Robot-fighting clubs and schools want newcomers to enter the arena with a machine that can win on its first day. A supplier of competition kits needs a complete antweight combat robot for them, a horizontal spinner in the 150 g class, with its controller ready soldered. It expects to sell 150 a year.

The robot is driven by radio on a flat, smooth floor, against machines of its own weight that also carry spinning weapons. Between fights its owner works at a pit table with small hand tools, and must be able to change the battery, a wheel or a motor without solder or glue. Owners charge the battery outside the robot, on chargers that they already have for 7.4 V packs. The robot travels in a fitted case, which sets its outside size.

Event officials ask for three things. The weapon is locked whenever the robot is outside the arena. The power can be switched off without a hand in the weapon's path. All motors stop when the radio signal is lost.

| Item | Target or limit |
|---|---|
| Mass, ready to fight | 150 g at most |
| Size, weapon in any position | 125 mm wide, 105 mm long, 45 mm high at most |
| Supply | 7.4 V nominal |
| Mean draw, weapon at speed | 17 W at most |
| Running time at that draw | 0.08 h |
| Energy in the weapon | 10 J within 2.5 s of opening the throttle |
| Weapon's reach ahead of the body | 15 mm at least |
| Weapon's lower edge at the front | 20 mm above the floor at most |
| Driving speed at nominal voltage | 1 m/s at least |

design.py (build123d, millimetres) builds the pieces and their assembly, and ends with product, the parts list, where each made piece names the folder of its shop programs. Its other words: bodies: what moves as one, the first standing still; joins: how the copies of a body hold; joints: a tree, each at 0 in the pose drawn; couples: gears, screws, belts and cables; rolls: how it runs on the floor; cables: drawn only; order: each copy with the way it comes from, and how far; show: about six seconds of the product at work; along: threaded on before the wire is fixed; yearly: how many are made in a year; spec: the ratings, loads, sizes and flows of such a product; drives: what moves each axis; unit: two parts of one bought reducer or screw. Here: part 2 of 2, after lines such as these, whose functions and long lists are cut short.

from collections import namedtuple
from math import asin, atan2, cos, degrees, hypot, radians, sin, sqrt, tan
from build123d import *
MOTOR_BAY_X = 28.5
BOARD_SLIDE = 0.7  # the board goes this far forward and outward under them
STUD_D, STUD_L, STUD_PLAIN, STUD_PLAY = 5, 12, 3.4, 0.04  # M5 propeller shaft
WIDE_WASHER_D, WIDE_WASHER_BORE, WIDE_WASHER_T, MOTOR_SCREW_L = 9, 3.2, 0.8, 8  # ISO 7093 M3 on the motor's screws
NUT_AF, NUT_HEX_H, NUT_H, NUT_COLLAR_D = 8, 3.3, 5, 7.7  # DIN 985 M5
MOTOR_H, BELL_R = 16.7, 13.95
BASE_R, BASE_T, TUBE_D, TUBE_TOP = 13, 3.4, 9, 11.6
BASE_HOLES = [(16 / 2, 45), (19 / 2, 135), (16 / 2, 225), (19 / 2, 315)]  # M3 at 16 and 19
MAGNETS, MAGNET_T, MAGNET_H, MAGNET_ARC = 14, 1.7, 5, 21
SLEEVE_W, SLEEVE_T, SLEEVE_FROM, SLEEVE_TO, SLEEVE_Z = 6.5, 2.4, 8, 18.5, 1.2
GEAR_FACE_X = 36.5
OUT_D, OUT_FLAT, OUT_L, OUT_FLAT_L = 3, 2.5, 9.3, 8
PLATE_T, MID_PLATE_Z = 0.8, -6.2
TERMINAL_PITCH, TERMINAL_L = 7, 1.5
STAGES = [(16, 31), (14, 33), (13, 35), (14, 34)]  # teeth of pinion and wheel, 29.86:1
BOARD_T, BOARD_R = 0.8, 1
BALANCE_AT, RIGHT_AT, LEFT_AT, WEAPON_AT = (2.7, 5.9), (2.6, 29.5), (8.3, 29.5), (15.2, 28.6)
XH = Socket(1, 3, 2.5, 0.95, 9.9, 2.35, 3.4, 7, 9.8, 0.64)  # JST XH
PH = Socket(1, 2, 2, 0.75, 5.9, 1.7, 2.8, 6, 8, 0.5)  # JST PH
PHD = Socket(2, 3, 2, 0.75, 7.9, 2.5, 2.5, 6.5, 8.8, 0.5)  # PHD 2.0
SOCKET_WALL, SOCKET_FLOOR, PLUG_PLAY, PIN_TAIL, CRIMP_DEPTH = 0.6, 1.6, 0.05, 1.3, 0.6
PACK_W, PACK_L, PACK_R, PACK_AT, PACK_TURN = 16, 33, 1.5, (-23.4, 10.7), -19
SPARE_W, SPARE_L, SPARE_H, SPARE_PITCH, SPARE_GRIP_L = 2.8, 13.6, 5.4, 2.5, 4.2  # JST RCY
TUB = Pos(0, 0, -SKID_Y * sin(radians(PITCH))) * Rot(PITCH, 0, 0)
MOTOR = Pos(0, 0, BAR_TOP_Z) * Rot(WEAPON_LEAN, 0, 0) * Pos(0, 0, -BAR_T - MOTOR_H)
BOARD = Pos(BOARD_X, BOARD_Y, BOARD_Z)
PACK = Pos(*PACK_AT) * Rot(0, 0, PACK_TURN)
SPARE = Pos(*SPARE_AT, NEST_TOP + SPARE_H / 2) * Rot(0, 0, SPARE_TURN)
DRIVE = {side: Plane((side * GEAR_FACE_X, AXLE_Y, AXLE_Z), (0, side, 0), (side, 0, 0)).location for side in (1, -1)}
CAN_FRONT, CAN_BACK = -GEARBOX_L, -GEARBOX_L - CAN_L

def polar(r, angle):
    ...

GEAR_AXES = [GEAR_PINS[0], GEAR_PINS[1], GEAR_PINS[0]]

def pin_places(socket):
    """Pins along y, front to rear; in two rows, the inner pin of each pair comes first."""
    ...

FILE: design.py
def point(place, *at):
    """A point of a frame of the tub, in the room."""
    return list((TUB * place * Pos(*at)).position)


def way(place, *direction):
    return list((TUB * place * Pos(*direction)).position - (TUB * place).position)


def copies(name, count):
    return [f"{name}-{k + 1}" for k in range(count)]


def spot(place, *at):
    """A point of a frame of the tub, in the tub."""
    return (place * Pos(*at)).position


def wire(d, colour, *corners):
    """A thin-wall silicone lead along corners in the tub, each rounded as widely as its two legs allow."""
    corners = [Vector(c) for c in corners]
    legs = [b - a for a, b in zip(corners, corners[1:])]
    turns = [0, *(tan(radians(a.get_angle(b)) / 2) for a, b in zip(legs, legs[1:])), 0]
    radii = [leg.length / (turns[k] + turns[k + 1]) for k, leg in enumerate(legs)]
    run = [(corners[0], legs[0])]
    for k, (before, after) in enumerate(zip(legs, legs[1:])):
        reach = min(radii[k:k + 2]) * turns[k + 1]
        for place, heading in ((corners[k + 1] - before.normalized() * reach, before), (corners[k + 1] + after.normalized() * reach, after)):
            if (place - run[-1][0]).length > 0.5:
                run.append((place, heading))
    run = [r for r in run if (r[0] - corners[-1]).length > 0.5] + [(corners[-1], legs[-1])]
    return {"d": d, "finish": f"{colour} rubber", "through": [["frame", point(HERE, *place), way(HERE, *heading.normalized())] for place, heading in run]}


def crimps(place, socket):
    """Where the leads leave the contacts of a plug on the board."""
    return [spot(BOARD, place[0] + x, place[1] + y, BOARD_T + socket.mated - CRIMP_DEPTH) for x, y in pin_places(socket)]


def pack_lead(across, z):
    return spot(PACK, across, PACK_L / 2, z)


def terminal(side, upper):
    return spot(DRIVE[side], 0, (upper - 0.5) * TERMINAL_PITCH, CAN_BACK - TERMINAL_L)


def harness():
    feed, right, left, phases = crimps(BALANCE_AT, XH), crimps(RIGHT_AT, PH), crimps(LEFT_AT, PH), crimps(WEAPON_AT, PHD)
    spare = [spot(SPARE, 0, SPARE_L / 2, side * SPARE_PITCH / 2) for side in (-1, 1)]
    sleeve = [spot(MOTOR, x, SLEEVE_TO, SLEEVE_Z + SLEEVE_T / 2 + z) for x in (1.8, 0, -1.8) for z in (-0.6, 0.6)]
    phase_ways = [[(31.7, 21.4, 15.9), (17.3, 22.1, 14.3), (3, 24.5, 11.3)], [(33.3, 22, 17.1), (17.7, 22.7, 15.5), (2.8, 24, 12.7)],
                  [(31.5, 23.3, 16.8), (16.7, 24, 15.1), (1.4, 25.4, 11.6)], [(33.5, 24.4, 17), (16.3, 25.5, 15.9), (1.4, 25.4, 13)],
                  [(31.6, 25.4, 16.3), (19.3, 21.4, 12.9), (0, 27.3, 10.7)], [(33.3, 26.1, 17.2), (15.1, 28.6, 12.4), (0.4, 28.1, 12.9)]]
    return [
        # The pack's three-pole lead feeds the board, close round the ring wall to leave switch and lock free: minus, cell tap, plus
        wire(1.3, "black", feed[0], (20.1, -1.4, 17.1), (14.4, 10.7, 17.5), (10.2, 18.1, 15.8), (-0.8, 22.8, 16.7), pack_lead(6.5, 15.5)),
        wire(1.3, "black", feed[1], (20.8, 2.3, 18.5), (14.5, 11.4, 15.5), (2.6, 21.2, 15.1), (-5.8, 24.5, 15), pack_lead(6.5, 14.1)),
        wire(1.3, "red", feed[2], (20, 5.3, 17.7), (12.2, 14.1, 10.5), (6.7, 18.1, 12.5), (0.1, 22.8, 14.5), pack_lead(6.5, 12.7)),
        # Its two-pole lead ends in the shrouded plug on the shelf
        wire(1.3, "black", pack_lead(4, 14.1), (-16.8, 31.7, 13.7), (-27.5, 28.7, 13.5), (-33.8, 17.3, 13.2), spare[0]),
        wire(1.3, "red", pack_lead(4, 15.5), (-16.2, 30.2, 16), (-26.9, 29.5, 16.8), (-34.1, 16, 15.6), spare[1]),
        # Two leads to each of the weapon motor's phases, joined under its sleeve
        *[wire(1.2, "black", crimp, *corners, end) for crimp, corners, end in zip(phases, phase_ways, sleeve)],
        # Bridges to the gearmotors
        wire(0.9, "red", left[1], (25.3, 25.9, 15.2), (17.4, 27.9, 15.4), (8.5, 30, 13.2), (8.7, 35.2, 12.6), terminal(1, True)),
        wire(0.9, "black", left[0], (25.1, 24.1, 15.8), (14.6, 29, 13.6), (10.8, 30.8, 11.8), (7.3, 35.1, 6.4), terminal(1, False)),
        wire(0.9, "red", right[1], (19.5, 25.7, 15.4), (1.4, 31.7, 13), (-6.5, 34.6, 12.7), terminal(-1, True)),
        wire(0.9, "black", right[0], (19.4, 24.1, 15.8), (1.9, 30.7, 8.4), (-5.8, 34.5, 6.2), terminal(-1, False)),
    ]


HERE = Location()
SIDES = {"left": (1, 1), "right": (-1, 2)}  # sign of x, number of the copy
TRAIN = [("armature", "Armature", (0, 0)), ("first gear", "First gear", GEAR_AXES[0]), ("second gear", "Second gear", GEAR_AXES[1]),
         ("third gear", "Third gear", GEAR_AXES[2]), ("wheel", "Output shaft", (0, 0))]
OUTRUNNER = "2204 brushless outrunner motor, 2300 rpm/V, 7.4 V 40 W, M5 shaft"
GEARMOTOR = "N20 motor 6 V 730 rpm with 30:1 spur gearbox"
WHEEL = "32 x 7 wheel with rubber tyre for a 3 mm D-shaft"
STATOR = ["Motor base-1", "Lead sleeve-1", "Stator core-1", "Stator winding-1", *copies("Bearing outer ring", 2)]
ROTOR = ["Bell cap-1", "Flux ring-1", *copies("Rotor magnet", MAGNETS), "Motor shaft-1", "Shaft shim-1", "Shaft clip-1", *copies("Bearing inner ring", 2)]
ON_BOARD = ["Radio module-1", "Power switch-1", "Pair button-1", "Balance socket-1", *copies("Drive socket", 2), "Weapon header-1"]
ABOVE, ALONG_WEAPON = way(HERE, 0, 0, 1), way(MOTOR, 0, 0, 1)
BELOW = way(HERE, 0, 0, -1)


def gearmotor(n):
    return [f"{name}-{n}" for name in ("Motor can", "Brush cap", "Gear frame", *(piece for _, piece, _ in TRAIN))] + [f"Field magnet-{2 * n - k}" for k in (0, 1)]


def part_of(unit, material, finish, grams, **more):
    return {"bought": unit, "material": material, "finish": finish, "grams": grams, **more}


product = {
    "name": "150 g antweight horizontal spinner",
    "yearly": 150,
    "pieces": {
        "Tub": {"folder": "tub", "material": "PETG", "finish": "#d40f1c plastic"},
        "Lid": {"folder": "lid", "material": "PETG", "finish": "white plastic"},
        "Bar": {"folder": "bar", "material": "wear steel 450 HB", "finish": "dark grey steel"},
        "Control board": {"folder": "control_board", "material": "FR4", "finish": "#0d6b45 plastic"},
        "Lid screw": {"bought": "TAPPING 2.2x9.5", "finish": "chrome"},
        # 0.3 N m on top of the patch's drag: 9 MPa under its washer
        "Motor screw": part_of("ISO 7380 M3 x 8 button-head screw with dry nylon patch", "steel", "blackened steel", 0.64, threads=[{"male": True, "d": 3, "pitch": 0.5, "from": [0, 0, 0], "to": [0, 0, -MOTOR_SCREW_L]}]),
        "Motor washer": part_of("ISO 7093 M3 wide washer", "steel", "zinc steel", 0.35),
        "Board screw": {"bought": "ISO7045 M2x4", "finish": "blackened steel"},
        "Board insert": {"bought": "INSERT M2x3", "finish": "brass"},
        "Washer": {"bought": "ISO7089 M5", "finish": "zinc steel"},
        "Lock nut": part_of("DIN 985 M5 nylon-insert lock nut", "steel", "chrome", 1.1, threads=[{"male": False, "d": 5, "pitch": 0.8, "from": [0, 0, 0], "to": [0, 0, NUT_H - 0.4]}]),
        "Motor base": part_of(OUTRUNNER, "aluminium", "black paint", 3.9, threads=[{"male": False, "d": 3, "pitch": 0.5, "from": [*polar(*hole), 0], "to": [*polar(*hole), BASE_T]} for hole in BASE_HOLES]),
        "Lead sleeve": part_of(OUTRUNNER, "PVC", "black plastic", 0.3),
        "Stator core": part_of(OUTRUNNER, "steel", "#2f5d34 paint", 4.3),
        "Stator winding": part_of(OUTRUNNER, "copper", "copper", 3),
        "Bearing outer ring": part_of(OUTRUNNER, "steel", "steel", 0.3),
        "Bearing inner ring": part_of(OUTRUNNER, "steel", "steel", 0.15),
        "Bell cap": part_of(OUTRUNNER, "aluminium", "black paint", 2.8, threads=[{"male": True, "d": 5, "pitch": 0.8, "from": [0, 0, MOTOR_H + STUD_PLAIN], "to": [0, 0, MOTOR_H + STUD_L]}]),
        "Flux ring": part_of(OUTRUNNER, "steel", "black paint", 5),
        "Rotor magnet": part_of(OUTRUNNER, "neodymium", "nickel", 0.28),
        "Motor shaft": part_of(OUTRUNNER, "steel", "steel", 1.1),
        "Shaft shim": part_of(OUTRUNNER, "brass", "brass", 0.02),
        "Shaft clip": part_of(OUTRUNNER, "steel", "blackened steel", 0.1),
        "Motor can": part_of(GEARMOTOR, "steel", "zinc steel", 2.2),
        "Field magnet": part_of(GEARMOTOR, "ferrite", "dark grey paint", 0.5),
        "Brush cap": part_of(GEARMOTOR, "PA6", "black plastic", 0.3),
        "Armature": part_of(GEARMOTOR, "copper", "copper", 2.2),
        "Gear frame": part_of(GEARMOTOR, "brass", "brass", 2.6),
        "First gear": part_of(GEARMOTOR, "steel", "steel", 0.12),
        "Second gear": part_of(GEARMOTOR, "steel", "steel", 0.12),
        "Third gear": part_of(GEARMOTOR, "steel", "steel", 0.13),
        "Output shaft": part_of(GEARMOTOR, "steel", "steel", 0.75),
        "Wheel hub": part_of(WHEEL, "ABS", "black plastic", 1.4),
        "Tyre": part_of(WHEEL, "rubber", "black rubber", 2.4),
        "Radio module": part_of("ESP32-C6-MINI-1 radio module 3.3 V", "FR4", "nickel", 1),
        "Power switch": part_of("MSK-12D19 changeover slide switch 12 V 50 mA", "steel", "nickel", 0.3),
        "Pair button": part_of("TS-1187A push button 12 V 50 mA", "steel", "nickel", 0.1),
        "Balance socket": part_of("JST XH socket, 3 pins, 3 A", "PA6", "white plastic", 0.3),
        "Balance plug": part_of("JST XH plug, 3 poles, 3 A", "PA6", "white plastic", 0.3),
        "Drive socket": part_of("JST PH socket, 2 pins, 2 A", "PA6", "white plastic", 0.1),
        "Drive plug": part_of("JST PH plug, 2 poles, 2 A", "PA6", "white plastic", 0.1),
        "Weapon header": part_of("PHD 2.0 shrouded socket, 2 x 3 pins, 3 A a pin", "PA6", "black plastic", 0.3),
        "Weapon plug": part_of("PHD 2.0 keyed plug, 2 x 3 poles, 3 A a pole", "PA6", "black plastic", 0.3),
        "Pack": part_of("LiPo battery 2S 7.4 V 250 mAh 25C", "PVC", "#0a55d8 plastic", 14),  # bare cells; taken out to charge
        "Supply plug": part_of("JST RCY plug, 2 poles, 3 A", "PA6", "red plastic", 0.3),  # comes on the pack; only the charger uses it
        "Pack fastener": part_of("self-adhesive woven nylon hook-and-loop tape, 12.7 x 25, one half", "PA6", "black plastic", 0.15),  # a pair holds about 20 N, and peels apart by hand
    },
    "bodies": {
        "frame": ["Tub-1"],
        "weapon": [*ROTOR, "Bar-1", "Washer-1", "Lock nut-1"],
        **{f"{name} {body}": [f"{piece}-{n}"] + [f"Wheel hub-{n}", f"Tyre-{n}"] * (body == "wheel") for name, (_, n) in SIDES.items() for body, piece, _ in TRAIN},
    },
    "joins": [
        ["Board insert-1", "Tub-1", "press"],  # heat-set
        *[[f"Wheel hub-{n}", f"Output shaft-{n}", "press"] for n in (1, 2)],  # about 50 N; the flat carries the torque, and the guard traps the wheel
        *[[copy, "Control board-1", "solder"] for copy in ON_BOARD],
        # Plugs hold by their sprung contacts and pull out by hand
        ["Balance plug-1", "Balance socket-1", "press"], ["Weapon plug-1", "Weapon header-1", "press"],
        *[[f"Drive plug-{n}", f"Drive socket-{n}", "press"] for n in (1, 2)],
        # The tape is self-adhesive
        ["Pack fastener-1", "Tub-1", "glue"], ["Pack fastener-2", "Pack-1", "glue"],
        ["Supply plug-1", "Tub-1", "rests"],
    ],
    "joints": [
        {"name": "weapon", "type": "hinge", "on": "frame", "moves": "weapon", "at": point(MOTOR, 0, 0, TUBE_TOP), "axis": ALONG_WEAPON},
        *[{"name": f"{name} {body}", "type": "hinge", "on": "frame", "moves": f"{name} {body}", "at": point(DRIVE[side], *axis, -PLATE_T), "axis": [1, 0, 0]}
          for name, (side, _) in SIDES.items() for body, _, axis in TRAIN],
    ],
    "couples": [{"follows": f"{name} {fast[0]}", "drive": f"{name} {slow[0]}", "ratio": -wheel_teeth / pinion_teeth, "between": [f"{fast[1]}-{n}", f"{slow[1]}-{n}"], "unit": True}
                for name, (_, n) in SIDES.items() for fast, slow, (pinion_teeth, wheel_teeth) in reversed(list(zip(TRAIN, TRAIN[1:], STAGES)))],
    "drives": [
        # 3 A and 5 A in the windings, which the driver's power limit allows up to 8500 and 2700 rpm; speed without load
        {"joint": "weapon", "by": ["Stator core-1", "Flux ring-1"], "rated": 0.012, "peak": 0.02, "speed": 17000 * 6},
        # 0.2 A and the 0.62 A of a stall, less 0.04 A without load, at 0.05 N m/A behind the gears; the tyres slip at about 0.005 N m
        *[{"joint": f"{name} wheel", "by": [f"Motor can-{n}", f"Armature-{n}"], "rated": 0.007, "peak": 0.029, "speed": 730 * 6} for name, (_, n) in SIDES.items()],
    ],
    "rolls": {"along": [0, -1, 0], "wheels": [["left wheel", "Tyre-1"], ["right wheel", "Tyre-2"]]},
    # Rails
    #   BAT   6 to 8.4 V from the pack (6.25 A at 25C), by its own 24 AWG leads and its 3 A XH plug, with a 3 A time-lag fuse beside the socket
    #   VM    behind a MOSFET that the slide switch turns on: 2.3 A in a fight, 3 A at most (weapon 1.9, both wheels jammed 1.0, logic 0.1);
    #         the board measures the pack's whole current and trims the weapon's power to keep it within 3 A
    #   3V3   0.1 A from a linear regulator, for the radio module and the lamp, which shows through the outer vent
    # Loads
    #   Weapon motor   sensorless driver on the board (MCT8316A, 8 A peak), which senses the current and holds it to 5 A in the windings and 14 W from
    #                  the pack, whatever the throttle, after a hit too, and stops at a jam; two 24 AWG leads and two 3 A poles of the PHD plug a phase.
    #                  The bar reaches 12,000 rpm in 1.8 s and runs at 14,300 rpm (16 J)
    #   Gearmotors     0.15 A running, 0.62 A stalled at 80% duty (0.5 A from the pack): one DRV8847 bridge each (1 A), a 30 AWG pair from a PH plug
    # Stopping
    #   Switch         off opens the MOSFET, and by its other contact holds the radio in reset, so that no motor runs even if the MOSFET has failed short
    #   Flat cell      under 2.9 V (3.25 V at rest, at the full 3 A) the protection chip stops the weapon alone; radio, wheels and lamp stay on
    #   Radio          its firmware, not written here, stops all motors on loss of signal, and after any stop arms the weapon only at zero throttle
    "cables": harness(),
    # Each plug comes on the leads of its unit, and the switch stays off until the robot is in the arena.
    # A forked shim against the guard holds each wheel on the axle's line, flat to flat, while the gearmotor is pushed home by its can;
    # with the lid off, drawing the gearmotor back strips the wheel off against the wall
    "order": [
        {"put": ["Tub-1"]},
        {"put": ["Board insert-1", "Pack fastener-1"], "from": ABOVE, "travel": 20},
        *[step for name, (side, n) in SIDES.items() for step in (
            {"put": [f"Wheel hub-{n}", f"Tyre-{n}"], "from": ABOVE, "travel": 30},
            {"put": gearmotor(n), "path": [way(HERE, -side * (GEAR_FACE_X + OUT_L - MOTOR_BAY_X + 0.3), 0, 0), way(HERE, 0, 0, 25)]})],
        {"group": "controller", "steps": [{"put": ["Control board-1"]}, {"put": ON_BOARD[:1], "from": BELOW, "travel": 5}, {"put": ON_BOARD[1:], "from": ABOVE, "travel": 8}]},
        {"put": ["@controller"], "path": [way(HERE, -BOARD_SLIDE, BOARD_SLIDE, 0), way(HERE, 0, 0, 25)]},
        {"put": ["Board screw-1"], "from": ABOVE, "travel": 20},
        {"put": copies("Drive plug", 2), "from": ABOVE, "travel": 15},
        {"put": STATOR + ROTOR, "from": ALONG_WEAPON, "travel": 20},
        {"put": copies("Motor washer", 4), "from": way(MOTOR, 0, 0, -1), "travel": 10},
        {"put": copies("Motor screw", 4), "from": way(MOTOR, 0, 0, -1), "travel": 15},
        {"put": ["Weapon plug-1"], "from": ABOVE, "travel": 15},
        {"group": "pack", "steps": [{"put": ["Pack-1"]}, {"put": ["Pack fastener-2"], "from": BELOW, "travel": 5}]},
        {"put": ["@pack"], "from": ABOVE, "travel": 20},
        {"put": ["Supply plug-1", "Balance plug-1"], "from": ABOVE, "travel": 15},
        {"put": ["Lid-1"], "from": ABOVE, "travel": 25},
        {"put": copies("Lid screw", 3), "from": ABOVE, "travel": 15},
        {"put": ["Bar-1"], "from": ALONG_WEAPON, "travel": 15},
        {"put": ["Washer-1"], "from": ALONG_WEAPON, "travel": 12},
        {"put": ["Lock nut-1"], "from": ALONG_WEAPON, "travel": 12},
    ],
    "show": [
        {"move": {"weapon": 360}, "seconds": 1.5},
        {"move": {"weapon": 1800, "roll": 100}, "seconds": 2.5, "steady": True},
        {"move": {"weapon": 2880, "roll": 0}, "seconds": 2, "steady": True},
    ],
    "spec": {"grams": 150, "volts": 7.4, "watts": 17, "run_hours": 0.08},  # the class limit; mean draw with the bar at speed
}
